**Kick-off: line-following toy robot**

Our buyer supplies finished toys to a large toy company, which reopens the price every autumn. They want a palm-sized robot that follows a line a child draws, for 200,000 sets a year. The ex-works aim is USD 5.00 with cells, and we must expect to give back about 3% a year.

The character is agreed: a helmet head with a visor and two lit eyes, claw arms, an open tray behind, and track-like sides. Head and arms are posed by hand, and it makes sounds.

What it has to do:
- Follow a black marker line, 4 to 10 mm wide, on white paper, at 80 mm/s or more.
- Carry 10 g in the tray without tipping.
- Turn its head at least 25 degrees each way.
- Run 1.1 hours on a set of ordinary shop-bought cells, at 6 V and 0.3 W average. These figures go on the pack.
- Fit a 140 x 80 x 105 mm gift tray, in any pose.
- Weigh no more than 130 g with cells.

Safety, from the buyer's test sheet:
- 0.34 N·m of twist on head and arms.
- A short 70 N push or pull on head, visor, tray and side pods, and 35 N on anything it runs on.
- Cells reachable only with a tool, and the door's fastener must not come loose as a small part. The battery-toy standard IEC 62115 applies.

It lives on tables and carpets, among hair and crumbs, and gets picked up by whatever sticks out.

We are a plastics moulder with hand assembly benches. Side actions in a tool cost us money and upkeep, so each one needs a reason. Assemblers have a screwdriver, a small press and simple nests, and no step should need a third hand.

**Design reasoning**

**What has to move, and how hard**

At the limits the robot weighs 130 g plus 10 g of load, or 1.4 N. If all of that dragged on a plastic skid at a friction of 0.25, driving would take 0.34 N. That is small. The safety sheet is the heavy case: 70 N is fifty times the toy's weight, so the tests size the structure and the cells size the drive.

The character has tracks. Real ones would need belts, rollers and axles on both sides. They also scrub in a turn: 0.8 x 1.4 N x 46 mm / 4 is 13 mN·m, against about 6 for one skid carrying half the weight. At five dollars I make the pods rigid dummies, about 2 mm off the paper, and hide two wheels with 16 mm tyres between them, 32 mm apart. An acetal skid stands 32 mm ahead of the axle. A second, 23.5 mm behind it, sits 0.5 mm higher, so both wheels always bear.

Each wheel has its own motor, and the robot steers by slowing or stopping the wheel on the side that sees black. Two reflective sensors sit 12 mm apart, 3 mm above the paper and 25.6 mm ahead of the axle. A 10 mm line leaves 1 mm to each sensor's middle.

**Cells that can hardly start a motor**

Four AAA cells would run longer, but they weigh about 46 g against 8 g for four LR44 button cells. With my estimate of 100 to 115 g for the whole toy, AAA cells would break the 130 g limit. The button cells win, and they bring 16 to 20 ohm of inner resistance. Two common 10 ohm motors, stalled together, would pull the 6 V down to about 1.3 V and reset the controller. So I specify a 43 ohm winding in a 10 x 8 x 15 mm motor. The controller ramps each start over 0.15 s and keeps the motors' rail over 3.2 V, where two stalled motors draw 2 x 3.2 / 43 = 0.15 A.

Such a motor gives 0.18 mN·m at 4,040 rpm. Three spur pairs a side would be more efficient, but a one-start worm on 22 teeth, then 12 teeth on 20, gives 36.7 to 1 with one intermediate gear. The wheel turns at 110 rpm, which is 92 mm/s. With greased flanks I reckon on a yield of 0.44: 0.18 x 36.7 x 0.44 is 2.9 mN·m, or 0.36 N at each tyre and 0.73 N for both, against the 0.34 N needed. The worm and wheel are acetal and the gear between them is nylon, so that unlike plastics rub.

The wheels run free on a 1.5 mm steel axle. Held only by the ribs in the middle, it would see 35 N x 11.75 mm = 411 N·mm under the tyre test, over 1,200 MPa, and bend. Posts just outside the tyres cut that to about 63 N·mm and 190 MPa. Their holes are closed, so the axle slides in from the side and the pods shut it in.

**A head full of cells**

A cell box in the body would add about 13 mm of height and take the robot from 92 mm to the 105 mm limit. The head is hollow anyway, so the cells go in its back, with the speaker in front of them. The price is five wires through the neck and a higher centre of mass, which is one reason for the ramped start.

The neck is a hollow spool screwed to the torso. The two head shells close round it, and an O-ring under its flange gives the friction. A lug stops the head at 30 degrees each way, which spares the wires. The stop acts 12.5 mm from the axis, so 0.34 N·m puts 27 N on the lug, 1.5 mm out from its 2.6 x 1.8 mm root: about 20 MPa in bending.

The head parts at an upright seam through the ears. Crown and ear caps are trapped there by tabs, without screws or glue. The battery lid hooks in below and closes with a captive M2 screw in a brass insert, because a tapping screw would wear its ABS hole at each change of cells. The notch in the cells' shelf is 4.4 mm wide: a fingernail gets in, but a 5.4 mm cell can't drop through.

**Things a child will pull**

The tray overhangs its deck. With 70 N on its rear rim, 24.6 mm behind the frame it stands on, the two screws 11 mm ahead of that edge share 157 N. That is 78 N each, or about 4 MPa round 3.1 mm of full thread. Pulled up, the tray pries about the frame's front edge, 3.5 mm ahead of the screws: 70 x 39.1 / 3.5 is 782 N, or 52 MPa under each head if they take it alone. ABS yields near 40, so it needs a third screw at the frame's back.

Pods take two screws each, into gusseted bosses on the chassis, and the orange panel snaps over the heads. The visor is backed by three ribs of the rear shell, and ribs of the eye diffuser stand just behind the pupils, so a poke doesn't rest on their thin bars.

Each arm has an acetal knuckle on a chassis spigot and a forearm in two halves, both joints braked by O-rings. A key on the spigot ends the swing. Under 0.34 N·m its face carries about 84 N on 3.4 mm², or 25 MPa. ABS yields near 40, so this is the joint I test first.

**Tools and pieces**

At 200,000 a year every plastic piece of ours is injection moulded. ABS serves for shells and frame, pale blue PC for the light guides, and TPE for the tyres. Pods, panels, ears and both forearm halves are symmetrical about their own lines, so one shape turned over serves both sides. In all, 34 mouldings come from 23 designs. Most holes follow the mould's pull. Slides remain where the function lies across it: the chassis's pod bosses and axle holes, the knuckle's eye, the worm's bore and the panel's barbs.

Bought in are motors, cells, speaker, switch, sensors, lamps, connectors, pins, O-rings, 26 tapping screws and the lid's screw set. The three boards join by leads with keyed plugs, so the neck's lead drops straight through after the torso is on.

**Putting it together**

The chassis is the tray for the work. Skids and sensor board go in, then the wheels in their troughs, and the axle from the side. The greased gears go in on their pin, then the motors, cover and main board. Arms and pods follow, then the torso with tray, bib and neck already on it. Then the face lies in a nest, seam up; crown and ears stand in their slots, the body lies in by its neck, and the rear shell closes over all. Cells and lid come last. Nobody has to hold three things. For service, the lid opens with one screw and the head with four.

**Against the memo**

- Size: met, at about 126 x 72 x 92 mm in 140 x 80 x 105; posing the arms or head doesn't widen it past the pods.
- Mass: estimated at 100 to 115 g, to be weighed.
- Speed: 92 mm/s at the motor's working point; to be tested on sagging cells. With one wheel stopped it is 46 against 80, so the controller must slow that wheel to 68 instead. That holds 80 only on bends of about 107 mm radius or more; the buyer must say whether tighter ones count.
- Line of 4 to 10 mm: to be tested, most of all at 10, and with dye inks, which 950 nm can miss; then the sensors must use red light. The sensors hang under their board, so their pin order needs checking on the first one.
- Load of 10 g: met at rest, though the robot may rock about 1 degree back onto its rear skid; the ramped start is to be tested. In the tray's rear corner it acts 29 mm outside the line from a wheel to the rear skid; a 100 g robot balances that with its centre only 2.9 mm inside, 18 mm behind the axle; cells and motors sit ahead of that.
- Head turn: met, 30 degrees each way against 25.
- 6 V: met, 4 x 1.5. 0.3 W: 45 mA at 6 V is 0.27 W, to be measured. 1.1 hours needs 0.33 of the cells' nominal 0.78 Wh; to be tested, since button cells give less at this drain.
- Twist of 0.34 N·m: to be tested. Neck lug and shoulder key work out; I haven't worked the elbow's stops.
- 70 N and 35 N: to be tested. The axle works out; the tray does when pushed, but misses when pulled up until it gets its third screw. Skids, tyres, head, visor and pods are still to be worked out.
- Cells behind a tool: met, by one M2 screw. Its washer's hold on the thread, which keeps it captive, and the rest of IEC 62115 are to be tested.
- Hair and crumbs: a cover shields the gears, but the tyres' slots are open; to be tested. Carpet isn't shown: the wheels' troughs, 0.9 mm up, and the pods, 2 mm up, may drag; the buyer must say whether it drives there.
- USD 5.00, and 3% less each year: not costed yet. Dummy pods, shared left and right shapes, button cells and few slides serve it.

Two weak spots are my own trade. The arms are sized for the twist, which at the claw tip is 9.3 N about the shoulder and 13 N about the elbow; 70 N across a claw is 2.5 N·m about the shoulder, or some 190 MPa on a key that yields near 40, and breaks the arm. Children will lift the robot by its arms, and a break leaves sharp edges and small pieces, so before release the arms must be made to give without breaking, and show it under 70 N on a claw, across and along the arm. That need is missed. A soft forearm alone won't meet it: bent into line with the pull, it still hangs 70 N on the elbow, 10.5 mm from the shoulder, and that is 0.74 N·m and 54 MPa on the key. I have to work out joints that slip above 0.34 N·m but before the key yields at about 0.54, where a slipped arm comes to rest, and what keeps its pieces together. The model doesn't have this change yet. And the worm holds a wheel only just, with a friction angle of 7.9 degrees against a lead of 7.1. If a stopped wheel creeps, a 5 mm worm brings that to 5.7.

design.py (build123d, millimetres) builds the pieces and their assembly, and ends with product, the parts list, where each made piece names the folder of its shop programs. Its other words: bodies: what moves as one, the first standing still; joins: how the copies of a body hold; joints: a tree, each at 0 in the pose drawn; holds_by: the pair that keeps a setting, or hand, or load; flexible: thin and springy; stops: copies that meet at the end of a range; couples: gears, screws, belts and cables; rolls: how it runs on the floor; cables: drawn only; order: each copy with the way it comes from, and how far; show: about six seconds of the product at work; set: formed after fitting; along: threaded on before the wire is fixed; carries: the load of its use; yearly: how many are made in a year; spec: the ratings, loads, sizes and flows of such a product; turn: leaves its place by turning; drives: what moves each axis; tools: tool points with their payload. Part 1 of 3:

FILE: design.py
"""Line-following toy . It faces -y, +x is its left, and the neck stands on the z axis."""
import functools
import math

from build123d import *


# ---- Mouldings and screws
DRAFT, FINE_DRAFT = 1, 0.8  # degrees: walls; ribs and bores
WALL, RIB, INSIDE_R = 1.5, 1.2, 0.6
PLAY = 0.1  # a side, between mouldings that sit in each other
RING_CORD, RING_SQUEEZE = 1, 0.25  # the O-rings that brake neck, shoulders and elbows
SCREW, PILOT, CLEAR, BOSS, WELL = 2, 1.6, 2.2, 4.4, 4.4  # 2 mm tapping screw: hole it cuts, hole it passes, boss, room for its head
LEAD_IN = 0.3  # chamfer on bores, slots, ribs and pins
SEAT = 1.3  # plastic under a screw's head
BOARD, BOARD_CORNER = 0.8, 2  # all three circuit boards

# ---- Head
SEAM, LAP, LIP, HEAD_MID, HEAD_WALL = -2, 1.2, 0.9, 65, 1.6
# Rings round the head: y, half width, bottom, top, fullness above and below, share of the face's curve, length of the peak
FACE_RINGS = [(SEAM, 28.3, 44.6, 91.5, 2.6, 4.2, 0, 0), (-11.7, 27.9, 45.2, 91.1, 2.7, 3.6, 0.4, 1.2), (-19.7, 27.1, 48.1, 89.9, 2.9, 3.3, 0.8, 5.7),
              (-22.4, 26.3, 51.8, 86.8, 3.2, 3.9, 0.95, 3.4), (-22.7, 24.9, 53.6, 84, 3.8, 4.4, 1, 0), (-22.5, 22.5, 55.5, 81.5, 3.8, 4.2, 1, 0), (-22.4, 19, 57.5, 78, 3.6, 3.6, 0.9, 0),
              (-22.4, 16, 59, 75, 3.4, 3.4, 0, 0)]
REAR_RINGS = [(SEAM - LAP, 28.3, 44.6, 91.5, 2.6, 4.2, 0, 0), (4, 28, 45, 90.8, 2.5, 3.8, 0, 0), (10, 27.2, 46, 89.2, 2.3, 3.4, 0, 0), (16, 25.3, 47.5, 86.7, 2.2, 3, 0, 0),
              (21, 22.3, 49.4, 83.8, 2.1, 2.7, 0, 0), (25, 18.8, 51.5, 80.7, 2.1, 2.4, 0, 0), (28.5, 14.4, 54.1, 77, 2, 2.2, 0, 0), (31, 9.9, 57, 73.4, 2, 2.1, 0, 0),
              (32.5, 5.5, 60.2, 69.8, 2, 2, 0, 0), (33.1, 1.5, 63.6, 66.4, 2, 2, 0, 0)]
FACE_APEX, FACE_RX, FACE_RZ = 61, 40, 58  # the face falls back from this height with these radii
PEAK_FROM, PEAK_FULL = 33, 44  # degrees up the ring between which the peak grows out
WINDOW_ARCS = [[(0, 83.7), (9, 83.2), (17.2, 81.6)], [(17.2, 81.6), (20, 80.1), (21.8, 77.6)], [(21.8, 77.6), (24.2, 69.5), (24.3, 60.4)],
               [(24.3, 60.4), (20.5, 58.7), (18.6, 54.7)], [(18.6, 54.7), (9, 54.2), (0, 54)]]
HEAD_FRONT, HEAD_BACK = -24, 35  # planes just clear of the head
GROOVE, GROOVE_DEPTH, GROOVE_FROM = 1.3, 0.45, 7
HEAD_SCREWS, HEAD_SCREW_SEAT = [(s * 18, z) for z in (83.8, 50.2) for s in (1, -1)], -1.6  # the lower pair draws the shells shut beside the neck
EAR_Y, EAR_Z, EAR_BACK, EAR_EDGE, EAR_FACE = 0.7, 64, 26.3, 28.3, 31.1
EAR_FOOT = (-7.8, 8.5, 7.3, 6.6, 2.3)  # front, rear, half height in front and behind, corner
EAR_TOP = (-6.3, 5.7, 5.6, 4.8, 1.3)
EAR_BUTTON, EAR_LINE = (-5.2, 4.4, 4.1, 3.5, 1.5), 0.5
EAR_NUB, EAR_LEG = (0.9, 2.1, 1.2), EAR_FOOT[2] + 0.5  # the nub that ends the groove: length, half height at root and tip; half height over the steps at the seam
EAR_PAD, EAR_TAB, TAB_WIDE = 25.2, 9.5, 3
CROWN_EDGE = [(4.8, -11.4), (11.1, SEAM - TAB_WIDE / 2), (11.1, SEAM + TAB_WIDE / 2), (8.5, 2.3)]
CROWN_NOTCH, CROWN_TOP, CROWN_RX, CROWN_RY = 0.9, 91.8, 62, 110
CROWN_BACK, CROWN_PAD, CROWN_TAB = 89.4, 88.1, 12.6

# ---- Visor and eyes
VISOR_FRONT, VISOR_MID, VISOR_RX, VISOR_RZ, VISOR_WALL = -23.2, 64, 40.5, 36, 1.5
VISOR_BACK, VISOR_PEG = -10.2, 1.6
VISOR_TABS = [(0, 85.8), (13.3, 51.9), (-13.3, 51.9)]
VISOR_PROPS = [(0, 82.2, 87.4), (14.4, 51.2, 55.9), (-14.4, 51.2, 55.9)]  # ribs of the rear shell behind the visor's rim: x, from, to
EYE_X, EYE_Z, EYE_OUT, EYE_IN, EYE_BAR, EYE_TILT = 13, 69, 15, 7, 0.9, 7
DIFFUSER_Y, EYE_BOARD_Y, EYE_BOARD = -14.9, -3.3, (33, 17)
FUNNEL, FUNNEL_WALL, LAMP_D, LAMP_HIGH, LAMP_GRIP = 40, 2.6, 3, 5.2, 2.5  # the light guides' half angle and wall; the lamp, and how deep it sits in them
EYE_SCREWS = [(0, s * 5.5) for s in (1, -1)]  # about the eyes' height
PUPIL_RIBS, PUPIL_LEDGE = 4, 0.8  # the diffuser's ribs behind each pupil, and how far they reach in from its edge
EYE_PROP_X, EYE_PROP_Y, EYE_PROP_D, EYE_PROP_RIB = 20.5, SEAM - LAP - PLAY / 2, 2, 0.9  # a prop at each end of the diffuser, and the rear shell's rib behind it

# ---- Cell box: four LR44 (IEC 60086, 11.6 x 5.4) in a row
CELL_D, CELL_H, CELLS = 11.6, 5.4, 4
LID_EDGE, LID_WALL = [(11.5, 51.5), (14, 59), (14, 72.5)], 1.8
LID_CORNER, LID_TAB, LID_SCREW_Z = 1.2, 3.8, 77.5
LID_SEAT, BOX_FLOOR = 23.2, 15.5
LID_SCREW, LID_THREAD, LID_WAIST, KEEPER_D, KEEPER_T = 10, 3.5, 1.4, 3.6, 0.5  # captive M2 screw: length, thread, waist; the washer on its waist
INSERT_D, INSERT_LONG, INSERT_WAY, INSERT_BOSS = 3, 4, 3.3, 6  # the M2 brass insert's hole, the bore that leads to it, and its boss
INSERT_Y = LID_SEAT + SEAT - LID_SCREW + LID_THREAD
SHELF_DEEP, NAIL_NOTCH = 6.5, 4.4  # the shelf under the cells, and the notch for a nail, which no cell can pass
SIGN, SIGN_LINE, SIGN_RISE, SIGN_AT, CELL_SIGN = 3, 0.8, 0.3, (8.6, 56.4), (3.6, 2.4, 70.6)  # polarity marks (IEC 62115); a cell's outline: length, height, z
HOOK_Y, HOOK_WIDE, HOOK_DEEP = 17.5, 6, 1
CELL_Y, CELL_Z = BOX_FLOOR + CELL_D / 2 + PLAY, LID_EDGE[2][1] - CELL_D / 2
SPRING_D, SPRING_WIRE, SPRING_FITTED, SPRING_FREE = 5, 0.4, 3.2, 6
CONTACT_T, CONTACT_WIDE, CONTACT_LONG, TAIL_WIDE, TAIL_LONG, TAIL_HOLE = 0.3, 8, 9.5, 3.6, 5.4, 1
CONTACT_R, TAIL_R, TAIL_HOLE_Y = 2, 0.8, 1.3 - TAIL_LONG
TAIL_SLOT, FOLD_AT, FOLD_R = 0.8, SEAT - PLAY, CONTACT_T / 2
FOLD_LEG = TAIL_LONG - FOLD_AT - (FOLD_R + CONTACT_T / 2) * math.pi / 2
CONTACT_X = (CELLS * CELL_H + SPRING_FITTED) / 2
SPEAKER_OPEN, SPEAKER_Z = 16.8, 62
SPEAKER_Y = BOX_FLOOR - SEAT - 1
SLOT, SLOT_PITCH, BOX_SLOTS = 1.5, 2.6, [(4, 54.9, 59.3), (4, 61.4, 68.6)]  # sound slots: count, from, to
OUTLETS, OUTLET_BACK = [(4.2, 6.2), (7.3, 9.3)], 21  # the sound leaves under the head, by two slots a side

# ---- Neck and bib
NECK_R, NECK_Z, NECK_TURN = 12.2, 43.2, 30
FLANGE_R, FLANGE_Z, FLANGE_T, NECK_LUG = 13.9, 49, 1.8, 2.6
NECK_RIB_X, NECK_RIB_OVER, NECK_BUTTRESS = 8.7, 3, 2.2
NECK_SHELF, SHELF_DRAFT, NECK_SQUEEZE = (14.6, 17), 0.5, 0.15  # the shelf under flange and ring: half width in face and rear shell; the ring's least squeeze
NECK_BORE, NECK_SLOT, NECK_SCREWS = 9.4, 18, [(s * 8.1, 0) for s in (1, -1)]  # the slot passes the neck's plug between two slim fingers
BIB_ARC = [(12.6, NECK_Z), (17.1, 36), (21.6, 25)]  # radius, height
BIB_EDGE = [(0, -20.2), (4, -19.6), (7.6, -17.8), (10.5, -14.9), (12.7, -10.6), (13.7, -5), (13.6, 1), (11.5, 6.7), (6.6, 11.3), (0, 13)]
BIB_SINK = 1.2
SHIELD, SHIELD_RISE = [(0, 31.3), (3.1, 31.5), (7.8, 37.4), (6, 40.1), (0, 39.6)], 0.7  # x, z

# ---- Torso and chassis. Rows: z, half width, front, back
BODY_X, NOSE_Y, TAIL_Y = 21.2, -6, 30  # the sides run straight between these two
TORSO_WALL = 1.3
SKIRT_ROWS = [(9, BODY_X + 0.1, -30, 42.3), (14, BODY_X, -27.8, 42.2), (17.8, BODY_X - 0.1, -25.4, 42), (19.5, 20.6, -24, 41.5), (20.3, 19.6, -22.8, 40.5)]
DOME_ROWS = [(15, 20.6, -24.3, 19.6), (20, 20.5, -24.1, 19.4), (25, 20.3, -23.5, 18.9), (31, 19.4, -21.9, 17.9), (37, 17.6, -19.2, 16.3), (43.5, 14.8, -15.2, 14.1)]
CHASSIS_ROWS = [(2.5, 19.4, -24.2, 38.8), (3.3, 20.2, -25.1, 39.8), (5, 20.7, -25.7, 40.7), (9, 21, -26.6, 41.5), (14, BODY_X - 0.1, -27.4, 41.8), (18.5, BODY_X, -27.7, 42)]
NECKLINE = [(-27, 22.9), (-13, 34.6), (0, 41.1), (23, 42.2)]  # y, z of the dome's cut top: a straight and two arcs
NECKLINE_BLEND = 4
BODY_SEAM = [(-40, 14), (-8, 14), (-6, 17.5), (23, 17.5), (27, 10), (50, 10)]  # y, z; it rises behind the pods
DECK_Z, DECK_TOP, DECK_FOOT = 30.5, (15.6, 34.3, 37.2), (16.2, 36.9, 39.9)  # half width, y of the corners, y of the middle
FLOOR = CHASSIS_ROWS[0][0] + WALL
BODY_SCREWS, BODY_SCREW_Z = [(s * 12.3, 32.5) for s in (1, -1)], 11
NICHE_X, NICHE_WIDE, NICHE_TOP, NICHE_BACK = 9.8, 4.6, 9.3, -23.3  # two arches in the nose
NOSE_LINE_X, NOSE_LINE = 3, (0.5, 0.25)  # two upright lines between them: width, depth
SKIDS = [(-22, 0), (33.5, 0.5)]  # y, lift
SKID_D, SKID_STEM, SKID_GRIP, SKID_BARB, SKID_SLIT = 5, 3.2, 3, 0.5, 1.2

# ---- Tray
TRAY_Z, TRAY_RIM, TRAY_TOP, TRAY_WALL, TRAY_FLOOR = 31.8, 41.4, 45, 1.2, 1.6
TRAY_FOOT, TRAY_MOUTH = (19.2, 17.9, 53.6, 2.4), (24.1, 13.9, 58.6, 3.2)  # half width, front, back, corner
TRAY_TAPER = 1.8  # narrower a side at the back
TRAY_STEP = (42.4, 46)
TRAY_SCREWS, TRAY_SEAT = [(s * 11.5, 23) for s in (1, -1)], 27.1
TRAY_FRAME = (13.4, 15.2, 19.5, 34)  # the runners: inner and outer x, front, back

# ---- Pods: each lies along its hub line, from the front hub
POD_AT, POD_TILT, HUB_SPAN = (-15.4, 15), 2.7, 46
POD_R, PANEL_R = (12.7, 10.4), (10.4, 8.1)  # front, rear
POD_IN, POD_OUT, PANEL_BACK, PANEL_FACE, HUB_FACE = BODY_X + 0.2, 34.7, 33.5, 35, 35.7
HUB_D, HUB_DISH, HUB_TAB, HUB_TAB_WIDE = (15, 10), (7.6, 5.2), (13.2, 9.3), 3.1
FIELD = [(10.2, 11.2), (18.7, 3.2), (31.7, 3), (37.6, 9.8)]  # the panel's line, on one side
DOT, DOT_PITCH, DOT_ROWS = 2.2, 4.2, [(18, 7.8, 4), (20.1, 4.9, 3)]  # first dot along and across, count
WINDOW, PEGS = (4.4, 3.2), [(10.2, s * 6.8) for s in (1, -1)]
CATCHES = [(u, s * v) for u, v in ((17, 6.4), (37.8, 5.6)) for s in (1, -1)]
CATCH_LONG, CATCH_T, CATCH_BARB = 5.5, 1.1, 0.6
POD_WALL, POD_SCREWS, POD_SEAT, POD_SOCKET = 1.2, (16.6, 33), 27, 2
GUSSET_UP, GUSSET_DOWN = 3, 8.5  # over and under the pods' bosses

# ---- Arms
SHOULDER_X, SHOULDER_Y, LUG_R, LUG_Z, LUG_TOP = 13, -29, 6.2, 20.7, 25
LUG_SIDES, LUG_EDGE, CHEEK_Y = (7.2, 18.4), 2.9, -24.3
KNUCKLE_R, KNUCKLE_Z, FOOT_Z = 5.8, 15.4, 13.2
KNUCKLE_TOP = LUG_Z - 3 * PLAY
SPIGOT, SHOULDER_SEAT, KEY_ANGLE, KEY_R, KEY_HIGH = 6.6, 17.3, 40, 4.7, 2.6
POCKET_D, POCKET_Z = 8, KNUCKLE_TOP - 1.3  # the shoulder ring's room in the knuckle
SWING_IN, SWING_OUT, SWING_POSE = 14, 20, 11
ELBOW_REACH, ELBOW_Z, LIFT_UP, LIFT_DOWN = 10.5, 19.5, 25, 5
TONGUE, TONGUE_R, ELBOW_PIN, MOUTH = 4.2, 3.4, 3.5, 65
TONGUE_NOSE, NOSE_R = 1, 3.5  # the eye is thicker in front of the pin: centre and radius of its nose
STOP_R, RING_FLOOR = 4.6, TONGUE / 2 + RING_CORD - RING_SQUEEZE
ARM_SCREW, ARM_PILOT, ARM_SEAT = 1.7, 1.35, 3.3
FOREARM = [(-15.6, 4.2), (-3.4, 7.3), (-1.3, 7.3), (2.7, 3.2), (4, 1.2)]  # y, z about the elbow
FOREARM_SIDE = [(-15.6, 2.2), (-2, 5.5), (-0.6, 5.4), (2.6, 3), (3.8, 1.1)]
FOREARM_PLATE = [(-15.6, 1.2), (-0.4, 4.8), (2.4, 3), (3.6, 1.1)]
FOREARM_X, FOREARM_SLOPE = (1.9, 4, 4.8), 0.075  # half widths of back, side and plate at the elbow; they narrow toward the claw
MARK = [(-4.3, 0), (1.2, -2.6), (1.2, 2.6)]
CLAW_Y, CLAW_R, CLAW_BORE, CLAW_GAP, CLAW_WIDE, CLAW_SEAM = -20.8, 7.1, 3.3, 3.9, 7, 0.3
DOWEL, DOWEL_Y = 1.6, CLAW_Y + CLAW_R - 1.4

# ---- Drive: worm, compound gear and toothed wheel, 36.7 to 1; teeth and pins run in silicone grease
MODULE, WHEEL_TEETH, PINION_TEETH, WORM_WHEEL_TEETH, BACKLASH = 0.5, 20, 12, 22, 0.14
WORM_D, WORM_LONG, WORM_THREAD, WORM_FROM = 4, 7.2, 0.66, 1.3  # a thin thread, as it runs aslant between straight nylon teeth
LEAD = math.pi * MODULE
TYRE_D, RIM_D, TYRE_X, TYRE_WIDE, TYRE_STRETCH, RIM_LUG, RIM_LUGS = 16, 13, 14.5, 3, 0.03, 0.5, 6
AXLE_Y, AXLE_Z, PIN, AXLE_LONG, PIN_LONG, GEAR_RISE = 10, TYRE_D / 2, 1.5, 42, 26, 20  # ISO 2338 pins; degrees from axle up to pin
GEAR_BORE, SPOKES, SPOKE = PIN + 0.14, 4, 0.9
GEAR_SPAN = MODULE * (WHEEL_TEETH + PINION_TEETH) / 2
PIN_Y, PIN_Z = AXLE_Y - GEAR_SPAN * math.cos(math.radians(GEAR_RISE)), AXLE_Z + GEAR_SPAN * math.sin(math.radians(GEAR_RISE))
MOTOR_D, MOTOR_FLAT, MOTOR_LONG, MOTOR_SHAFT, MOTOR_TAG = 10, 8, 15, 1, 3.2
KNURL_D, KNURL_LONG, WORM_BORE = 1.08, 5, 0.99
MOTOR_X, MOTOR_Y, MOTOR_Z = 6, 8, PIN_Z + (MODULE * WORM_WHEEL_TEETH + WORM_D) / 2
MOTOR_BED, MOTOR_END = MOTOR_Z - MOTOR_FLAT / 2, MOTOR_Y + MOTOR_LONG
HUB_X, WORM_WHEEL_WIDE, PINION_END, RIM_X = 4.45, 2, 11.7, 14.2
TEETH_FROM = MOTOR_X + WORM_WHEEL_WIDE / 2 + 0.9  # the gap to the worm wheel is wider than float and tilt of both together
CASE_X, CASE_FRONT, CASE_BACK, CASE_Z = PINION_END + 2 * PLAY, -4, MOTOR_END + 3 * PLAY, PIN_Z + 0.8  # inside the gear case; its joint
SPINE, HORN = (13, 22), (16.6, 19.3)  # the motors' cradle, along y: the rib between them, and the horns beside them
COVER_TOP = MOTOR_Z + MOTOR_FLAT / 2 + SEAT
TYRE_END = TYRE_X + TYRE_WIDE + 0.4
COVER_SCREWS, COVER_DOWEL = [(15.6, -2), (-15.6, 22)], 2
COVER_DOWELS = [(-x, y) for x, y in COVER_SCREWS]

# ---- Boards
SENSOR_Y, SENSOR_X, SENSOR_Z = -15.6, 6, 10  # the sensors straddle a line up to 10 wide, 3 above the paper
SENSOR_BODY, SENSOR_ROWS, SENSOR_PEGS, PEG_HOLE = (5.8, 10.2, 7), 5.5, 3.8, 2.5  # Vishay TCRT5000
SENSOR_STUD, STUD_HOLE = (2.45, 4.65), 1  # the stud that keys it, in the corner by its emitter
SENSOR_BOARD, SENSOR_SCREWS = (15.5, -20.8, -5.8), [(-12.4, -9), (0, SENSOR_Y)]  # half width, front, back
SENSOR_PADS = [(4.4 - 2.2 * k, -7.6) for k in range(6)]
LEAD_PITCH, LEAD_HOLE = 2.54, 0.9
SWITCH_AT = (12.6, -12)
MAIN_Z, MAIN_BOARD, MAIN_SCREWS = COVER_TOP + 2.2, (13, -11, 19), [(s * 10.2, -2.7) for s in (1, -1)]
SOCKET_PITCH, SOCKET_HOLE, SOCKET_HIGH, PLUG_TOP, WIRE = 1.25, 0.5, 4.2, 5.2, 0.6  # Molex PicoBlade 53047 and 51021; 32 AWG
MAIN_SOCKETS = {"head": (5, 0, 2, 0), "sensors": (6, 0, -3.4, 0), "left motor": (2, 9.8, 4.6, 90), "right motor": (2, -9.8, 4.6, 90)}  # ways, x, y, turn
EYE_SOCKETS = {"neck": (5, 7.6, -5, 0), "back": (4, -7.6, -5, 0)}  # on the eye board's back
SOCKETS = MAIN_SOCKETS | EYE_SOCKETS

# ---- Loudspeaker and slide switch, as sold
SPEAKER_D = 20  # outside diameter
SPEAKER_H = 4  # depth over all
SPEAKER_RIM = 1.6  # width of the gasket on the rim
SPEAKER_RIM_H = 0.5  # gasket thickness
SPEAKER_TRAY = 2  # basket depth, rim to floor
SPEAKER_FLOOR = 14.6  # diameter of the basket's floor
SPEAKER_CUP = 10  # magnet cup diameter
SPEAKER_VENT = 1.6  # vents in the floor
SLIDE_SWITCH_L = 8.5  # body length along the travel
SLIDE_SWITCH_W = 3.7  # body width
SLIDE_SWITCH_H = 3.5  # body height, along the lever
SLIDE_SWITCH_TURN = 0  # 0: lever up from the board, 90: lever level with the board
SLIDE_SWITCH_MID = 1.75  # height of the body's middle above the board
SLIDE_SWITCH_LEVER = 5  # how far the lever stands out
SLIDE_SWITCH_LEVER_X = 2  # lever size along the travel
SLIDE_SWITCH_LEVER_Y = 1.5  # lever size across
SLIDE_SWITCH_TRAVEL = 2  # travel from one position to the next
SLIDE_SWITCH_WAYS = 2  # positions
SLIDE_SWITCH_PINS = [[-2.5, 0], [0, 0], [2.5, 0]]  # pins' places on the board, x and y
SLIDE_SWITCH_PEGS = []  # x of the frame's solder legs, if it has them
SLIDE_SWITCH_PIN = 0.6  # pin width


# ---------------------------------------------------------------- Sketch planes and outlines
def up(z):
    return Plane.XY.offset(z)


def down(z):
    """Looks along -z; its x runs the other way."""
    return Plane((0, 0, z), (-1, 0, 0), (0, 0, -1))


def forward(y):
    return Plane.XZ.offset(-y)


def backward(y):
    """Looks along +y; its x runs the other way."""
    return Plane((0, y, 0), (-1, 0, 0), (0, 1, 0))


def outward(x):
    return Plane.YZ.offset(x)


def inward(x):
    """Looks along -x; its z runs the other way."""
    return Plane((x, 0, 0), (0, 1, 0), (-1, 0, 0))


def polar(r, degrees):
    return r * math.cos(math.radians(degrees)), r * math.sin(math.radians(degrees))


def both_sides(points):
    return [*points, *((-u, v) for u, v in reversed(points) if u)]


def above_and_below(points):
    return [*points, *((u, -v) for u, v in reversed(points) if v)]


def bar(u0, u1, v0, v1, pair=False, mode=Mode.ADD):
    """A rectangle by its edges in the open sketch; pair: on both sides of the middle."""
    with Locations(*[(s * (u0 + u1) / 2, (v0 + v1) / 2) for s in ((1, -1) if pair else (1,))]):
        Rectangle(abs(u1 - u0), abs(v1 - v0), mode=mode)


def discs(spots, d, mode=Mode.ADD):
    with Locations(*spots):
        Circle(d / 2, mode=mode)


def mouths(part, radius):
    """The two end circles of the bore on the z axis that has this radius."""
    rims = part.edges().filter_by(GeomType.CIRCLE).filter_by(lambda e: abs(e.radius - radius) < 0.001).sort_by(Axis.Z)
    return [rims[0], rims[-1]]


def outline(points, grow=0):
    with BuildSketch() as sketch:
        Polygon(*points, align=None)
        if grow:
            offset(amount=grow, kind=Kind.INTERSECTION)
    return sketch.sketch


def sector(r, start, end):
    """A slice of a disc between two angles."""
    with BuildSketch() as sketch:
        with BuildLine():
            arc = CenterArc((0, 0), r, start, end - start)
            Polyline(arc @ 1, (0, 0), arc @ 0)
        make_face()
    return sketch.sketch


def between(rows, steps):
    """Rows on smooth curves that pass through the given ones and never overshoot them."""
    rates = [[v - u for u, v in zip(a, b)] for a, b in zip(rows, rows[1:])]
    slopes = [rates[0], *([2 * p * q / (p + q) if p * q > 0 else 0 for p, q in zip(a, b)] for a, b in zip(rates, rates[1:])), rates[-1]]
    out = []
    for k in range(len(rates)):
        for t in (i / steps for i in range(steps)):
            out.append([(1 + 2 * t) * (1 - t) ** 2 * a + t * (1 - t) ** 2 * p + t * t * (3 - 2 * t) * b + t * t * (t - 1) * q
                        for a, b, p, q in zip(rows[k], rows[k + 1], slopes[k], slopes[k + 1])])
    return [*out, list(rows[-1])]


def oval(degrees, fullness):
    """A point of the unit oval: fullness 2 is a circle, 4 nearly a square."""
    c, s = polar(1, degrees)
    r = (abs(c) ** fullness + abs(s) ** fullness) ** (-1 / fullness)
    return r * c, r * s


def half_ring(point, start, count):
    """A smooth edge through point(angle) over half a turn."""
    step = 180 / count
    ways = [(point(a + 0.5) - point(a - 0.5)) * step for a in (start, start + 180)]
    return Edge.make_spline([point(start + k * step) for k in range(count + 1)], ways, parameters=list(range(count + 1)), scale=False)


# ---------------------------------------------------------------- Head
def head_ring(row, depth=0, length=1, count=16):
    """One ring of the head, drawn depth under the skin; length: from the seam to that end of the head."""
    y, half, low, high, above, below, curve, peak = row
    _, widest, lowest, highest = FACE_RINGS[0][:4]

    def point(degrees):
        upper = polar(1, degrees)[1] > 0
        c, s = oval(degrees, above if upper else below)
        x, z = half * c, HEAD_MID + s * (high - HEAD_MID if upper else HEAD_MID - low)
        t = min(max((90 - abs(degrees - 90) - PEAK_FROM) / (PEAK_FULL - PEAK_FROM), 0), 1)
        at = y + curve * (x ** 2 / FACE_RX + (z - FACE_APEX) ** 2 / FACE_RZ) / 2 - peak * (1 - depth / 2.4) * t * t * (3 - 2 * t)
        tall = highest - HEAD_MID if upper else HEAD_MID - lowest
        return Vector(x * (1 - depth / widest), at + (SEAM - y) * depth / length, HEAD_MID + (z - HEAD_MID) * (1 - depth / tall))
    return Wire([half_ring(point, 0, count), half_ring(point, 180, 16)])


@functools.cache
def face_body(depth=0):
    """The head before the seam, or the room that lies depth inside it."""
    rows = [(SEAM + bool(depth), *FACE_RINGS[0][1:]), *FACE_RINGS[1:]]
    return Solid.make_loft([head_ring(r, depth, SEAM - FACE_RINGS[-1][0], 54) for r in between(rows, 4)])


@functools.cache
def rear_body(depth=0):
    """The head behind the seam, or the room that lies depth inside it."""
    rows = [(SEAM - LAP - bool(depth), *REAR_RINGS[0][1:]), *REAR_RINGS[1:]]
    return Solid.make_loft([head_ring(r, depth, REAR_RINGS[-1][0] - SEAM) for r in between(rows, 2)])


def lap_plug(depth):
    """What lies inside the lapped joint of the two shells."""
    return Solid.extrude(Face(head_ring(FACE_RINGS[0], depth, math.inf)), (0, -LAP, 0))


def window_plug(grow=0):
    """The visor's outline, drawn back through the face shell."""
    with BuildPart() as plug:
        with BuildSketch(backward(HEAD_FRONT)):
            with BuildLine():
                for arc in WINDOW_ARCS:
                    ThreePointArc(*arc)
                mirror(about=Plane.YZ)
            make_face()
            if grow:
                offset(amount=grow, kind=Kind.INTERSECTION)
        extrude(amount=SEAM + 1 - HEAD_FRONT, taper=-FINE_DRAFT)
    return plug.part


def ear_outline(sizes, grow=0):
    front, rear, tall, short, corner = sizes
    return outline(above_and_below([(front, tall - corner), (front + corner, tall), (SEAM + TAB_WIDE / 2 - EAR_Y, tall), (rear - corner, short), (rear, short - corner)]), grow)


def ear_foot(grow=0):
    """The ear where it meets the head, with its steps at the seam and the nub that ends the groove."""
    (long, root, tip), rear, seam = EAR_NUB, EAR_FOOT[1], SEAM - EAR_Y
    with BuildSketch() as foot:
        add(ear_outline(EAR_FOOT, grow))
        add(outline(above_and_below([(rear - 1, root), (rear, root), (rear + long, tip)])[::-1], grow))
        bar(seam - TAB_WIDE / 2 - grow, seam + TAB_WIDE / 2 + grow, -EAR_LEG - grow, EAR_LEG + grow)
    return foot.sketch


def crown_outline(grow=0):
    with BuildSketch() as sketch:
        with BuildLine():
            edge = Polyline(*[(-x, y) for x, y in reversed(CROWN_EDGE)], *CROWN_EDGE)
            ThreePointArc(edge @ 1, (0, CROWN_NOTCH), edge @ 0)
        make_face()
        if grow:
            offset(amount=grow, kind=Kind.INTERSECTION)
    return sketch.sketch


def seam_recesses(away, grow=PLAY):
    """The beds of ears and crown in the shell that lies along the plane away, with draft toward the seam."""
    with BuildPart() as floors:
        with BuildSketch(away(SEAM).offset(-LAP - 1)):
            bar(EAR_BACK - 0.05 - grow, 40, EAR_Z - 12, EAR_Z + 12, pair=True)
            bar(-15, 15, CROWN_BACK - 0.05 - grow, 100)
        extrude(amount=16, taper=FINE_DRAFT)
    with BuildPart() as beds:
        with BuildSketch(outward(EAR_PAD - 1)):
            with Locations((EAR_Y, EAR_Z)):
                add(ear_foot(grow))
        extrude(amount=8)
        mirror(about=Plane.YZ)
        with BuildSketch(up(CROWN_PAD - 1)):
            add(crown_outline(grow))
        extrude(amount=8)
        add(floors.part, mode=Mode.INTERSECT)
    return beds.part


def ring_seat(away):
    """The half-round groove in which the neck's ring lies, open toward the seam"""
    r, floor = NECK_R + RING_CORD + 2 * PLAY, FLANGE_Z - RING_CORD + NECK_SQUEEZE
    with BuildPart() as seat:
        with BuildSketch(up(floor - 1)):
            Circle(r)
            bar(-r, r, 0, -6 if away is backward else 6)
        extrude(amount=2)
        with BuildSketch(away(SEAM).offset(-LAP - 2)):
            bar(-2 * r, 2 * r, floor - 0.04, FLANGE_Z + 5)
        extrude(amount=2 * r, taper=SHELF_DRAFT, mode=Mode.INTERSECT)
    return seat.part


def seam_fillings(away):
    """Pads under ears and crown, the shelf under the neck's flange and ring, and the ribs over the flange, in the shell that lies along away"""
    with BuildPart() as fillings:
        with BuildSketch(away(SEAM).offset(-LAP - 2)):
            bar(EAR_PAD, 32, EAR_Z - EAR_TAB - 0.6, EAR_Z + EAR_TAB + 0.6, pair=True)
            bar(-CROWN_TAB - 0.6, CROWN_TAB + 0.6, CROWN_PAD, 95)
        extrude(amount=30, taper=-FINE_DRAFT)
        start = math.sqrt(NECK_R ** 2 - (NECK_RIB_X + RIB) ** 2)
        with BuildSketch(away(0).offset(start)):
            bar(NECK_RIB_X + 0.05, NECK_RIB_X + RIB, 42, FLANGE_Z + FLANGE_T + NECK_RIB_OVER, pair=True)
        extrude(amount=15, taper=-FINE_DRAFT)
        if away is forward:  # buttresses where the neck's lug strikes
            with BuildSketch(away(0).offset(math.sqrt(FLANGE_R ** 2 - NECK_RIB_X ** 2))):
                bar(NECK_RIB_X + 0.5, NECK_RIB_X + NECK_BUTTRESS, 42, FLANGE_Z + FLANGE_T + 1, pair=True)
            extrude(amount=11, taper=-FINE_DRAFT)
        with BuildSketch(away(0)):
            bar(-FLANGE_R, FLANGE_R, 40, FLANGE_Z + FLANGE_T)
        extrude(amount=math.sqrt((FLANGE_R + PLAY) ** 2 - NECK_RIB_X ** 2), mode=Mode.SUBTRACT)
        with BuildSketch(away(SEAM).offset(-LAP - 2)):
            half = NECK_SHELF[away is backward]
            bar(-half, half, 42, FLANGE_Z - 3.5 * PLAY)
        extrude(amount=22, taper=-SHELF_DRAFT)
        add(ring_seat(away), mode=Mode.SUBTRACT)
    return fillings.part


def seam_holes():
    """The neck's hole, and the slots for the tabs of ears and crown."""
    r = NECK_R + 2 * PLAY
    with BuildPart() as holes:
        with BuildSketch(up(NECK_Z)):
            Circle(r)
        extrude(amount=FLANGE_Z - NECK_Z)
        with BuildSketch(forward(SEAM + TAB_WIDE / 2 + PLAY)):
            bar(EAR_PAD - 2, EAR_BACK + 0.5, EAR_Z - EAR_LEG - PLAY, EAR_Z + EAR_LEG + PLAY, pair=True)
            bar(CROWN_EDGE[1][0] - RIB - PLAY, CROWN_EDGE[1][0] + PLAY, CROWN_PAD - 2, CROWN_BACK + 0.5, pair=True)
        extrude(amount=TAB_WIDE + 2 * PLAY)
    return holes.part


def make_face_shell():
    with BuildPart() as room:
        add(face_body(HEAD_WALL))
        add(seam_fillings(forward), mode=Mode.SUBTRACT)
        with BuildSketch(forward(SEAM + 2)):  # screw bosses
            discs(HEAD_SCREWS, BOSS)
            for x, z in HEAD_SCREWS:
                bar(x - BOSS / 2 + 0.3, x + BOSS / 2 - 0.3, z, z + math.copysign(8, z - HEAD_MID))
        extrude(amount=24, taper=-FINE_DRAFT, mode=Mode.SUBTRACT)
        with BuildSketch(forward(VISOR_BACK - RIB)):  # seats of the visor's tabs
            for x, z in VISOR_TABS:
                way = math.copysign(1, z - HEAD_MID)
                bar(x - 1.3, x + 1.3, z - way * 2.5, z + way * 8)
        extrude(amount=13, taper=-FINE_DRAFT, mode=Mode.SUBTRACT)
    with BuildPart() as shell:
        add(face_body())
        add(room.part, mode=Mode.SUBTRACT)
        add(window_plug(), mode=Mode.SUBTRACT)
        add(lap_plug(LIP), mode=Mode.SUBTRACT)
        add(seam_recesses(forward), mode=Mode.SUBTRACT)
        add(seam_holes(), mode=Mode.SUBTRACT)
        with BuildSketch(backward(VISOR_BACK - RIB)):
            discs(VISOR_TABS, VISOR_PEG)
        extrude(amount=RIB + 0.4)
        with BuildSketch(forward(SEAM - LAP)):
            discs(HEAD_SCREWS, PILOT + PLAY)
        extrude(amount=7, taper=FINE_DRAFT, mode=Mode.SUBTRACT)
    return shell.part


def lid_outline(grow=0):
    with BuildSketch() as sketch:
        add(outline(both_sides(LID_EDGE), grow))
        fillet(sketch.vertices().group_by(Axis.Y)[-1], LID_CORNER + grow)
    return sketch.sketch


def lid_tab_outline(grow=0):
    with BuildSketch() as sketch:
        discs([(0, LID_SCREW_Z)], 2 * (LID_TAB + grow))
        bar(-LID_TAB - grow, LID_TAB + grow, LID_EDGE[2][1] - 1, LID_SCREW_Z)
    return sketch.sketch


def sound_slots(count, low, high):
    with BuildSketch() as slots:
        with Locations((0, (low + high) / 2)), GridLocations(SLOT_PITCH, 0, count, 1):
            SlotOverall(high - low, SLOT, rotation=90)
    return slots.sketch


def sound_outlets(grow=0):
    """Slots through the cell box's underside"""
    with BuildPart() as outlets:
        with BuildSketch(backward(BOX_FLOOR - grow)):
            for near, far in OUTLETS:
                bar(near - grow, far + grow, 44, LID_EDGE[0][1] + 0.5, pair=True)
        extrude(amount=12, taper=-FINE_DRAFT)
    return outlets.part


def skirt_notches():
    """The lid's skirt stands back over the sound's outlets"""
    with BuildPart() as notches:
        with BuildSketch(forward(OUTLET_BACK)):
            bar(HOOK_WIDE / 2 + 1, OUTLETS[-1][1], LID_EDGE[0][1] - 1, LID_EDGE[0][1] + WALL, pair=True)
        extrude(amount=OUTLET_BACK - BOX_FLOOR, taper=-FINE_DRAFT)
    return notches.part


def lid_plug(grow=0):
    """The lid's outline with its tab, drawn back out of the cell box."""
    with BuildPart() as plug:
        with BuildSketch(backward(BOX_FLOOR)):
            add(lid_outline(grow))
        extrude(amount=HEAD_BACK - BOX_FLOOR, taper=-FINE_DRAFT)
        with BuildSketch(backward(LID_SEAT)):
            add(lid_tab_outline(grow))
        extrude(amount=HEAD_BACK - LID_SEAT, taper=-FINE_DRAFT)
    return plug.part


@functools.cache
def head_groove():
    """The level groove that runs from ear to ear round the back."""
    with BuildPart() as groove:
        with BuildSketch(backward(GROOVE_FROM)):
            bar(-32, 32, HEAD_MID - GROOVE / 2, HEAD_MID + GROOVE / 2)
        extrude(amount=HEAD_BACK - GROOVE_FROM, taper=-FINE_DRAFT)
        add(rear_body(GROOVE_DEPTH), mode=Mode.SUBTRACT)
    return groove.part


def neck_mouth():
    """Opens the neck's hole straight toward the seam."""
    with BuildPart() as mouth:
        with BuildSketch(forward(0)):
            bar(-NECK_R - 2.5 * PLAY, NECK_R + 2.5 * PLAY, NECK_Z, FLANGE_Z)
        extrude(amount=5, taper=-FINE_DRAFT)
    return mouth.part


def hook_window():
    """The window that the lid's hook drops into"""
    with BuildPart() as window:
        with BuildSketch(forward(HOOK_Y + PLAY)):
            bar(-HOOK_WIDE / 2 - 0.2, HOOK_WIDE / 2 + 0.2, LID_EDGE[0][1] - HOOK_DEEP - 0.2, LID_EDGE[0][1] + 1.05)
        extrude(amount=HOOK_Y - SPEAKER_Y + 3, taper=-FINE_DRAFT)
    return window.part


def polarity_marks():
    """Plus and minus under the row's ends, and each cell's outline behind it with its minus button toward the spring"""
    (x, z), (long, high, level) = SIGN_AT, CELL_SIGN
    with BuildSketch() as marks:
        with Locations((x, z), (-x, z)):
            Rectangle(SIGN, SIGN_LINE)
        with Locations((x, z)):
            Rectangle(SIGN_LINE, SIGN)
        for middle in (CONTACT_X - (k + 0.5) * CELL_H for k in range(CELLS)):
            bar(middle - long / 2 + SIGN_LINE, middle + long / 2, level - high / 2, level + high / 2)
            bar(middle - long / 2, middle, level - high / 4, level + high / 4)
    return marks.sketch


def make_rear_shell():
    inner = SEAM - LAP
    with BuildPart() as room:
        add(rear_body(HEAD_WALL))
        add(seam_fillings(backward), mode=Mode.SUBTRACT)
        with BuildSketch(backward(inner - 2)):  # tubes round the screw wells, and the ribs that back the visor
            discs(HEAD_SCREWS, WELL + 2 * RIB)
            for x, low, high in VISOR_PROPS:
                bar(x - RIB / 2, x + RIB / 2, low, high + 8 * (low > HEAD_MID))
        extrude(amount=28, taper=-FINE_DRAFT, mode=Mode.SUBTRACT)
        with BuildSketch(backward(inner - 2)):  # ribs on the side walls, which take a push on the eyes from the diffuser's props
            bar(EYE_PROP_X - EYE_PROP_D / 4, EAR_EDGE, EYE_Z - EYE_PROP_RIB / 2, EYE_Z + EYE_PROP_RIB / 2, pair=True)
        extrude(amount=HEAD_BACK - inner, taper=-SHELF_DRAFT, mode=Mode.SUBTRACT)
        roots = room.edges(Select.NEW).filter_by(lambda e: abs(e.center().X) > EYE_PROP_X and e.center().Y > inner)
        fillet(roots, INSIDE_R)
        with BuildSketch(backward(BOX_FLOOR - SEAT)):  # cell box
            add(lid_outline(SEAT + PLAY))
            bar(-LID_EDGE[0][0] - SEAT, LID_EDGE[0][0] + SEAT, 44, LID_EDGE[0][1])
        extrude(amount=HEAD_BACK - BOX_FLOOR, taper=-FINE_DRAFT, mode=Mode.SUBTRACT)
        with BuildSketch(backward(LID_SEAT - SEAT)):
            add(lid_tab_outline(SEAT + PLAY))
        extrude(amount=HEAD_BACK - LID_SEAT, taper=-FINE_DRAFT, mode=Mode.SUBTRACT)
        with BuildSketch(forward(LID_SEAT)):  # the insert's boss on its rib
            discs([(0, LID_SCREW_Z)], INSERT_BOSS + 0.3)
        extrude(amount=LID_SEAT - INSERT_Y + INSERT_LONG + 2, taper=FINE_DRAFT, mode=Mode.SUBTRACT)
        with BuildSketch(backward(BOX_FLOOR - SEAT + 0.3)):
            bar(-RIB, RIB, LID_EDGE[2][1] + 0.5, LID_SCREW_Z)
        extrude(amount=LID_SEAT - BOX_FLOOR, taper=-FINE_DRAFT, mode=Mode.SUBTRACT)
        for inside, y in ((SPEAKER_OPEN, SPEAKER_Y), (SPEAKER_D + 2 * PLAY, SPEAKER_Y - 1.4)):  # the speaker's seat and its collar
            with BuildSketch(forward(BOX_FLOOR - SEAT)):
                discs([(0, SPEAKER_Z)], SPEAKER_D + 2 * RIB)
                discs([(0, SPEAKER_Z)], inside, Mode.SUBTRACT)
            extrude(amount=BOX_FLOOR - SEAT - y, mode=Mode.SUBTRACT)
    with BuildPart() as rebate:
        with BuildSketch(forward(SEAM)):
            bar(-35, 35, 40, 96)
        extrude(amount=LAP + 1)
        add(lap_plug(LIP + PLAY / 2), mode=Mode.SUBTRACT)
    with BuildPart() as shell:
        add(rear_body())
        add(room.part, mode=Mode.SUBTRACT)
        add(rebate.part, mode=Mode.SUBTRACT)
        add(lid_plug(PLAY), mode=Mode.SUBTRACT)
        add(head_groove(), mode=Mode.SUBTRACT)
        add(seam_recesses(backward), mode=Mode.SUBTRACT)
        add(seam_holes(), mode=Mode.SUBTRACT)
        add(neck_mouth(), mode=Mode.SUBTRACT)
        with BuildSketch(backward(HEAD_SCREW_SEAT)):
            discs(HEAD_SCREWS, WELL - 0.2)
        extrude(amount=24, taper=-FINE_DRAFT, mode=Mode.SUBTRACT)
        with BuildSketch(backward(inner)):
            discs(HEAD_SCREWS, CLEAR)
        extrude(amount=3, mode=Mode.SUBTRACT)
        with BuildSketch(forward(inner)):  # the ribs reach over the seam to the visor's rim
            for x, low, high in VISOR_PROPS:
                bar(x - RIB / 2, x + RIB / 2, low, high)
        extrude(amount=inner - VISOR_BACK - PLAY / 2, taper=FINE_DRAFT)
        with BuildSketch(backward(BOX_FLOOR)):  # the shelf, notched under the two middle cells, and the backs of the contacts
            joint, shelf = CELLS * CELL_H / 2 - CONTACT_X, CELL_Z - CELL_D / 2 - PLAY
            for s in (1, -1):
                bar(joint + s * NAIL_NOTCH / 2, s * (LID_EDGE[2][0] + 0.6), shelf - RIB, shelf)
            bar(CONTACT_X + CONTACT_T, LID_EDGE[2][0] + 0.6, CELL_Z - 2.5, CELL_Z + 2.5, pair=True)
        extrude(amount=SHELF_DEEP, taper=FINE_DRAFT)
        with BuildSketch(forward(BOX_FLOOR + SIGN_RISE)):
            add(polarity_marks())
        extrude(amount=SIGN_RISE)
        with BuildSketch(forward(BOX_FLOOR)):  # slots for the sound and for the contacts' tails
            add([sound_slots(*row) for row in BOX_SLOTS])
            bar(CONTACT_X + CONTACT_T - TAIL_SLOT, CONTACT_X + CONTACT_T, CELL_Z - TAIL_WIDE / 2 - PLAY, CELL_Z + TAIL_WIDE / 2 + PLAY, pair=True)
        extrude(amount=SEAT, mode=Mode.SUBTRACT)
        add([hook_window(), sound_outlets()], mode=Mode.SUBTRACT)
        with BuildSketch(backward(INSERT_Y)):  # the insert's hole, the bore in which the screw's thread runs free, and the washer's recess
            discs([(0, LID_SCREW_Z)], INSERT_WAY)
        extrude(amount=LID_SEAT - INSERT_Y, taper=-FINE_DRAFT, mode=Mode.SUBTRACT)
        for y, d, deep in ((INSERT_Y, INSERT_D, INSERT_LONG + 0.8), (LID_SEAT, KEEPER_D + 3 * PLAY, KEEPER_T + 2 * PLAY)):
            with BuildSketch(forward(y)):
                discs([(0, LID_SCREW_Z)], d)
            extrude(amount=deep, taper=SHELF_DRAFT, mode=Mode.SUBTRACT)
    return shell.part


def make_battery_lid():
    bottom = LID_EDGE[0][1]
    with BuildPart() as room:
        add(rear_body(LID_WALL))
        with BuildSketch(backward(LID_SEAT - 1)):  # the screw's cup
            discs([(0, LID_SCREW_Z)], WELL + 2 * RIB - 0.4)
        extrude(amount=12, taper=-FINE_DRAFT, mode=Mode.SUBTRACT)
        with BuildSketch(backward(CELL_Y + CELL_D / 2 + PLAY)):  # the rib that keeps the cells down
            bar(-1.5 * CELL_H, 1.5 * CELL_H, CELL_Z - RIB / 2, CELL_Z + RIB / 2)
        extrude(amount=8, taper=-FINE_DRAFT, mode=Mode.SUBTRACT)
        with BuildSketch(backward(HOOK_Y - RIB)):  # the hook's arm
            bar(-HOOK_WIDE / 2, HOOK_WIDE / 2, bottom - 2, bottom + WALL)
        extrude(amount=14, taper=-FINE_DRAFT, mode=Mode.SUBTRACT)
        with BuildSketch(backward(HOOK_Y)):  # a skirt under the lower edge
            add(lid_outline(1))
            add(outline(both_sides(LID_EDGE), -RIB), mode=Mode.SUBTRACT)
            bar(-20, 20, 45, bottom + 4.5, mode=Mode.INTERSECT)
        extrude(amount=12, taper=-FINE_DRAFT, mode=Mode.SUBTRACT)
    with BuildPart() as lid:
        add(rear_body())
        add(room.part, mode=Mode.SUBTRACT)
        add(lid_plug(), mode=Mode.INTERSECT)
        add(head_groove(), mode=Mode.SUBTRACT)
        with BuildSketch(forward(HOOK_Y)):  # hook
            bar(-HOOK_WIDE / 2 + 0.2, HOOK_WIDE / 2 - 0.2, bottom - HOOK_DEEP, bottom + 0.6)
        extrude(amount=RIB)
        with BuildSketch(backward(HOOK_Y)):  # the way of the steel that forms it
            bar(-HOOK_WIDE / 2 - 0.2, HOOK_WIDE / 2 + 0.2, bottom - 2, bottom)
        extrude(amount=10, taper=-DRAFT, mode=Mode.SUBTRACT)
        add(skirt_notches(), mode=Mode.SUBTRACT)
        with BuildSketch(backward(LID_SEAT + SEAT)):
            discs([(0, LID_SCREW_Z)], WELL - 0.2)
        extrude(amount=10, taper=-FINE_DRAFT, mode=Mode.SUBTRACT)
        with BuildSketch(backward(LID_SEAT)):
            discs([(0, LID_SCREW_Z)], CLEAR)
        extrude(amount=SEAT, mode=Mode.SUBTRACT)
    return lid.part

def make_ear():
    """Built for the left side, about the ear's height; turned over, it is the right one."""
    seam = SEAM - EAR_Y
    with BuildPart() as ear:
        with BuildSketch(outward(EAR_BACK)):
            add(ear_foot())
        extrude(amount=EAR_EDGE - EAR_BACK)
        for x, sizes in ((EAR_EDGE, EAR_FOOT), (EAR_FACE, EAR_TOP)):
            with BuildSketch(outward(x)):
                add(ear_outline(sizes))
        loft(ruled=True)
        with BuildSketch(outward(EAR_BACK)):
            add(ear_outline(EAR_TOP, -0.2))
        extrude(amount=EAR_FACE - EAR_BACK - WALL, taper=4, mode=Mode.SUBTRACT)
        front, rear, high, low, corner = EAR_BUTTON
        with BuildSketch() as button:
            Polygon(*above_and_below([(front, high), (rear, low)]), align=None)
            fillet(button.vertices(), corner)
        with BuildSketch(inward(EAR_FACE)):
            add(button.sketch)
        extrude(amount=0.4, mode=Mode.SUBTRACT)
        with BuildSketch(outward(EAR_FACE - 0.4)):
            add(button.sketch)
            offset(amount=-EAR_LINE)
        extrude(amount=0.6)
        with BuildSketch(forward(seam + TAB_WIDE / 2)):  # legs and tabs that the seam traps
            for s in (1, -1):
                bar(EAR_PAD - PLAY - RIB, EAR_BACK, s * (EAR_LEG - RIB), s * EAR_LEG)
                bar(EAR_PAD - PLAY - RIB, EAR_PAD - PLAY, s * EAR_LEG, s * EAR_TAB)
        extrude(amount=TAB_WIDE)
    return ear.part


def make_crown():
    wide = CROWN_EDGE[1][0]
    with BuildPart() as dome:
        with BuildSketch(up(CROWN_TOP - CROWN_RY)):
            discs([(0, SEAM + CROWN_RY - CROWN_RX)], 2 * CROWN_RX)
            bar(-15, 15, SEAM + CROWN_RY - 10, SEAM + CROWN_RY + 1, mode=Mode.INTERSECT)
        revolve(axis=Axis((0, SEAM, CROWN_TOP - CROWN_RY), (1, 0, 0)))
    with BuildPart() as crown:
        with BuildSketch(up(CROWN_BACK)):
            add(crown_outline())
        extrude(amount=4)
        add(dome.part, mode=Mode.INTERSECT)
        with BuildSketch(forward(SEAM + TAB_WIDE / 2)):  # legs and tabs that the seam traps
            bar(wide - RIB, wide, CROWN_PAD - PLAY - RIB, CROWN_BACK, pair=True)
            bar(wide, CROWN_TAB, CROWN_PAD - PLAY - RIB, CROWN_PAD - PLAY, pair=True)
        extrude(amount=TAB_WIDE)
    return crown.part


def visor_body(depth=0):
    """The barrel whose front is the visor's face."""
    axis = VISOR_FRONT + VISOR_RX
    with BuildPart() as barrel:
        with BuildSketch(Plane.YZ):
            discs([(axis + VISOR_RX - VISOR_RZ, VISOR_MID)], 2 * (VISOR_RZ - depth))
            bar(axis, axis + VISOR_RX + 1, 48, 90, mode=Mode.INTERSECT)
        revolve(axis=Axis((0, axis, 0), (0, 0, 1)))
    return barrel.part


def eye_rings(play=0):
    """The four half rings through which the lamps shine."""
    with BuildSketch() as rings:
        for s in (1, -1):
            with Locations((s * EYE_X, EYE_Z)):
                Circle(EYE_OUT / 2 - play)
                Circle(EYE_IN / 2 + play, mode=Mode.SUBTRACT)
                Rectangle(EYE_OUT + 1, EYE_BAR + 2 * play, rotation=-s * EYE_TILT, mode=Mode.SUBTRACT)
    return rings.sketch


def make_visor():
    posts = [(x, EYE_Z + z) for x, z in EYE_SCREWS]
    with BuildPart() as room:
        add(window_plug(-PLAY - RIB))
        add(visor_body(VISOR_WALL), mode=Mode.INTERSECT)
        with BuildSketch(forward(DIFFUSER_Y)):  # posts for diffuser and eye board
            discs(posts, BOSS - 0.4)
        extrude(amount=9, taper=-FINE_DRAFT, mode=Mode.SUBTRACT)
    with BuildPart() as visor:
        add(window_plug(-PLAY))
        add(visor_body(), mode=Mode.INTERSECT)
        split(bisect_by=forward(VISOR_BACK))
        with BuildSketch(forward(VISOR_BACK)):  # tabs
            for x, z in VISOR_TABS:
                way = math.copysign(1, z - HEAD_MID)
                bar(x - 2, x + 2, z - way * 3.2, z + way * 1.8)
            discs(VISOR_TABS, VISOR_PEG + PLAY, Mode.SUBTRACT)
        extrude(amount=RIB)
        add(room.part, mode=Mode.SUBTRACT)
        with BuildSketch(backward(HEAD_FRONT)):
            add(eye_rings())
        extrude(amount=DIFFUSER_Y - HEAD_FRONT, mode=Mode.SUBTRACT)
        with BuildSketch(forward(DIFFUSER_Y)):
            discs(posts, PILOT)
        extrude(amount=5.3, mode=Mode.SUBTRACT)
    return visor.part


def funnel_hollows():
    """The cone of air behind each pupil. Its wall mirrors the lamp's beam outward"""
    with BuildPart() as hollows:
        with BuildSketch(backward(DIFFUSER_Y)):
            discs([(s * EYE_X, EYE_Z) for s in (1, -1)], EYE_IN)
        extrude(amount=(EYE_IN / 2 - 0.3) / math.tan(math.radians(FUNNEL)), taper=FUNNEL)
    return hollows.part


def pupil_ribs():
    """They stand inside the half rings and end just behind the pupils, so that a poke doesn't load the visor's thin bars"""
    with BuildPart() as ribs:
        with BuildSketch(forward(DIFFUSER_Y + WALL)):
            with Locations(*[(s * EYE_X, EYE_Z) for s in (1, -1)]), PolarLocations(EYE_IN / 2, PUPIL_RIBS, 180 / PUPIL_RIBS):
                Rectangle(2 * PUPIL_LEDGE, RIB)
        extrude(amount=DIFFUSER_Y - VISOR_FRONT, taper=FINE_DRAFT)
        add(visor_body(VISOR_WALL + PLAY / 2), mode=Mode.INTERSECT)
    return ribs.part


def make_eye_diffuser():
    """Each lamp shines into the tip of a hollow cone, whose two walls lead its beam round the pupil and forward into the ring."""
    posts, eyes = [(x, EYE_Z + z) for x, z in EYE_SCREWS], [(s * EYE_X, EYE_Z) for s in (1, -1)]
    board, collar = EYE_BOARD_Y - BOARD, LAMP_D + 2 * RIB
    mouth, tip = EYE_IN + 2 * FUNNEL_WALL / math.cos(math.radians(FUNNEL)), board - LAMP_HIGH
    with BuildPart() as diffuser:
        with BuildSketch(forward(DIFFUSER_Y)):
            add(eye_rings(0.05))
        extrude(amount=9, taper=FINE_DRAFT)
        add(visor_body(), mode=Mode.INTERSECT)
        with BuildSketch(backward(DIFFUSER_Y)):  # back plate, funnels, the lamps' collars and spacers
            with Locations((0, EYE_Z)):
                SlotCenterToCenter(2 * EYE_X, EYE_OUT + 0.8)
        extrude(amount=RIB)
        with BuildSketch(backward(DIFFUSER_Y)):
            discs(eyes, mouth)
        extrude(amount=(mouth - collar) / 2 / math.tan(math.radians(FUNNEL)), taper=FUNNEL)
        for spots, d, y in ((eyes, collar, tip + LAMP_GRIP), (posts, BOSS, board)):
            with BuildSketch(forward(y)):
                discs(spots, d)
            extrude(amount=y - DIFFUSER_Y - RIB, taper=-FINE_DRAFT)
        with BuildSketch(forward(EYE_PROP_Y)):  # props that end just short of the rear shell's ribs
            discs([(s * EYE_PROP_X, EYE_Z) for s in (1, -1)], EYE_PROP_D)
        extrude(amount=EYE_PROP_Y - DIFFUSER_Y - RIB / 2, taper=-FINE_DRAFT)
        add(funnel_hollows(), mode=Mode.SUBTRACT)
        add(pupil_ribs())
        for spots, d, y in ((eyes, LAMP_D + 2 * PLAY, tip - PLAY), (posts, CLEAR, DIFFUSER_Y)):
            with BuildSketch(backward(y)):
                discs(spots, d)
            extrude(amount=board - y, taper=-FINE_DRAFT, mode=Mode.SUBTRACT)
    return diffuser.part


def contact_blank():
    """As stamped: flat, with its shoulder on y = 0 and its tail toward -y"""
    with BuildPart() as blank:
        with BuildSketch() as plate:
            bar(-CONTACT_WIDE / 2, CONTACT_WIDE / 2, 0, CONTACT_LONG)
            bar(-TAIL_WIDE / 2, TAIL_WIDE / 2, -TAIL_LONG, 0)
            fillet(plate.vertices().group_by(Axis.Y)[-1], CONTACT_R)
            fillet(plate.vertices().group_by(Axis.Y)[0], TAIL_R)
            discs([(0, TAIL_HOLE_Y)], TAIL_HOLE, Mode.SUBTRACT)
        extrude(amount=CONTACT_T)
    return blank.part


def make_cell_contact():
    """As fitted: its tail is folded over behind the cell box's floor"""
    centre = CONTACT_T + FOLD_R
    with BuildPart() as contact:
        add(contact_blank())
        split(bisect_by=backward(-FOLD_AT))
        with BuildSketch(Plane.YZ):
            with Locations((-FOLD_AT, centre)):
                add(sector(centre, 180, 270))
                Circle(FOLD_R, mode=Mode.SUBTRACT)
        extrude(amount=TAIL_WIDE / 2, both=True)
        with BuildSketch(forward(-FOLD_AT - FOLD_R)) as leg:
            bar(-TAIL_WIDE / 2, TAIL_WIDE / 2, centre, centre + FOLD_LEG)
            fillet(leg.vertices().group_by(Axis.Y)[-1], TAIL_R)
            discs([(0, centre + FOLD_LEG - TAIL_LONG - TAIL_HOLE_Y)], TAIL_HOLE, Mode.SUBTRACT)
        extrude(amount=CONTACT_T)
    return contact.part


def make_cell_spring():
    with BuildPart() as spring:
        with BuildSketch():
            Circle(SPRING_D / 2)
            Circle(SPRING_D / 2 - SPRING_WIRE, mode=Mode.SUBTRACT)
        extrude(amount=SPRING_FITTED)
    return spring.part


# ---------------------------------------------------------------- Neck, bib, torso and tray
def wire_way(grow=0):
    """The slot through neck, bib and torso"""
    with BuildSketch() as way:
        SlotOverall(NECK_SLOT + 2 * grow, NECK_BORE + 2 * grow, rotation=90)
    return way.sketch


def make_neck():
    stop = (NECK_RIB_X - NECK_LUG / 2 * math.cos(math.radians(NECK_TURN))) / math.sin(math.radians(NECK_TURN))
    with BuildPart() as neck:
        with BuildSketch(up(NECK_Z)):
            Circle(NECK_R)
        extrude(amount=FLANGE_Z - NECK_Z, taper=-DRAFT)
        with BuildSketch(up(FLANGE_Z)):  # flange, with the lug that ends the head's turn
            Circle(FLANGE_R)
            bar(-NECK_LUG / 2, NECK_LUG / 2, -stop - 0.2, 0)
        extrude(amount=FLANGE_T)
        with BuildSketch(up(NECK_Z + SEAT)):
            Circle(NECK_R - WALL)
        extrude(amount=10, taper=-DRAFT, mode=Mode.SUBTRACT)
        fillet(neck.edges().filter_by_position(Axis.Z, NECK_Z + SEAT - 0.01, NECK_Z + SEAT + 0.01), INSIDE_R)
        with BuildSketch(down(NECK_Z)):  # pilot
            add(wire_way(RIB - PLAY))
        extrude(amount=SEAT, taper=DRAFT)
        with BuildSketch(up(NECK_Z - SEAT)):
            add(wire_way())
            discs(NECK_SCREWS, CLEAR)
        extrude(amount=2 * SEAT, mode=Mode.SUBTRACT)
    return neck.part


def under_neckline(drop=0):
    """All that lies under the curve along which the dome is cut off, lowered by drop."""
    with BuildPart() as under:
        with BuildSketch(Plane.YZ):
            with BuildLine():
                start, *rest = [(y, z - drop) for y, z in NECKLINE]
                line = Line(start, rest[0])
                for end in rest[1:]:
                    line = TangentArc(line @ 1, end, tangent=line % 1)
                Polyline(line @ 1, (NECKLINE[-1][0], 0), (start[0], 0), start)
            make_face()
        extrude(amount=40, both=True)
    return under.part


def bib_plug(grow=0):
    """The bib's outline, drawn upright."""
    with BuildPart() as plug:
        with BuildSketch(up(20)):
            with BuildLine():
                Spline(*[Vector(x, y) + Vector(x, y).normalized() * grow for x, y in BIB_EDGE], tangents=[(1, 0), (-1, 0)])
                mirror(about=Plane.YZ)
            make_face()
        extrude(amount=30)
    return plug.part


def bib_cone(grow=0, top=NECK_Z):
    with BuildPart() as cone:
        with BuildSketch(Plane.YZ):
            with BuildLine():
                arc = ThreePointArc(*[(r + grow, z) for r, z in BIB_ARC])
                Polyline(arc @ 1, (0, BIB_ARC[2][1]), (0, NECK_Z), arc @ 0)
            make_face()
            bar(-1, 30, top, 50, mode=Mode.SUBTRACT)
        revolve(axis=Axis.Z)
    return cone.part


def on_shield(x, z):
    """In plan, the point of the shield's face that has this x and z."""
    r = Edge.make_three_point_arc(*BIB_ARC).find_intersection_points(Axis((0, z, 0), (1, 0, 0)))[0].X + SHIELD_RISE
    return x, -math.sqrt(r * r - x * x)


def make_bib():
    low, corner, side, top, dip = SHIELD
    plan = [on_shield(*p) for p in (low, corner, ((corner[0] + side[0]) / 2, (corner[1] + side[1]) / 2), side)]
    with BuildPart() as shield:
        with BuildSketch(up(20)):  # its lower edges run with the mould's pull
            with BuildLine():
                ThreePointArc((-plan[1][0], plan[1][1]), plan[0], plan[1])
                for s in (1, -1):
                    ThreePointArc(*[(s * x, y) for x, y in plan[1:]])
                Polyline(plan[3], (side[0] - 1, -8), (1 - side[0], -8), (-side[0], plan[3][1]))
            make_face()
        extrude(amount=30)
        with BuildSketch(forward(0)):
            with BuildLine():
                arc = ThreePointArc((-top[0], top[1]), dip, top)
                far = (2 * side[0] - top[0], 2 * side[1] - top[1])
                Polyline(arc @ 1, far, (far[0], 26), (-far[0], 26), (-far[0], far[1]), arc @ 0)
            make_face()
        extrude(amount=30, mode=Mode.INTERSECT)
        add(bib_cone(SHIELD_RISE), mode=Mode.INTERSECT)
    with BuildPart() as bib:
        add(bib_cone())
        add(shield.part)
        add(bib_plug(), mode=Mode.INTERSECT)
        add(under_neckline(BIB_SINK), mode=Mode.SUBTRACT)
        add(bib_cone(-WALL - 0.4, NECK_Z - RIB), mode=Mode.SUBTRACT)
        with BuildSketch(down(NECK_Z)):  # holes for the neck's pilot and the torso's bosses
            add(wire_way(RIB))
            SlotCenterToCenter(2 * NECK_SCREWS[0][0], BOSS + PLAY)
        extrude(amount=RIB + 0.5, mode=Mode.SUBTRACT)
    return bib.part
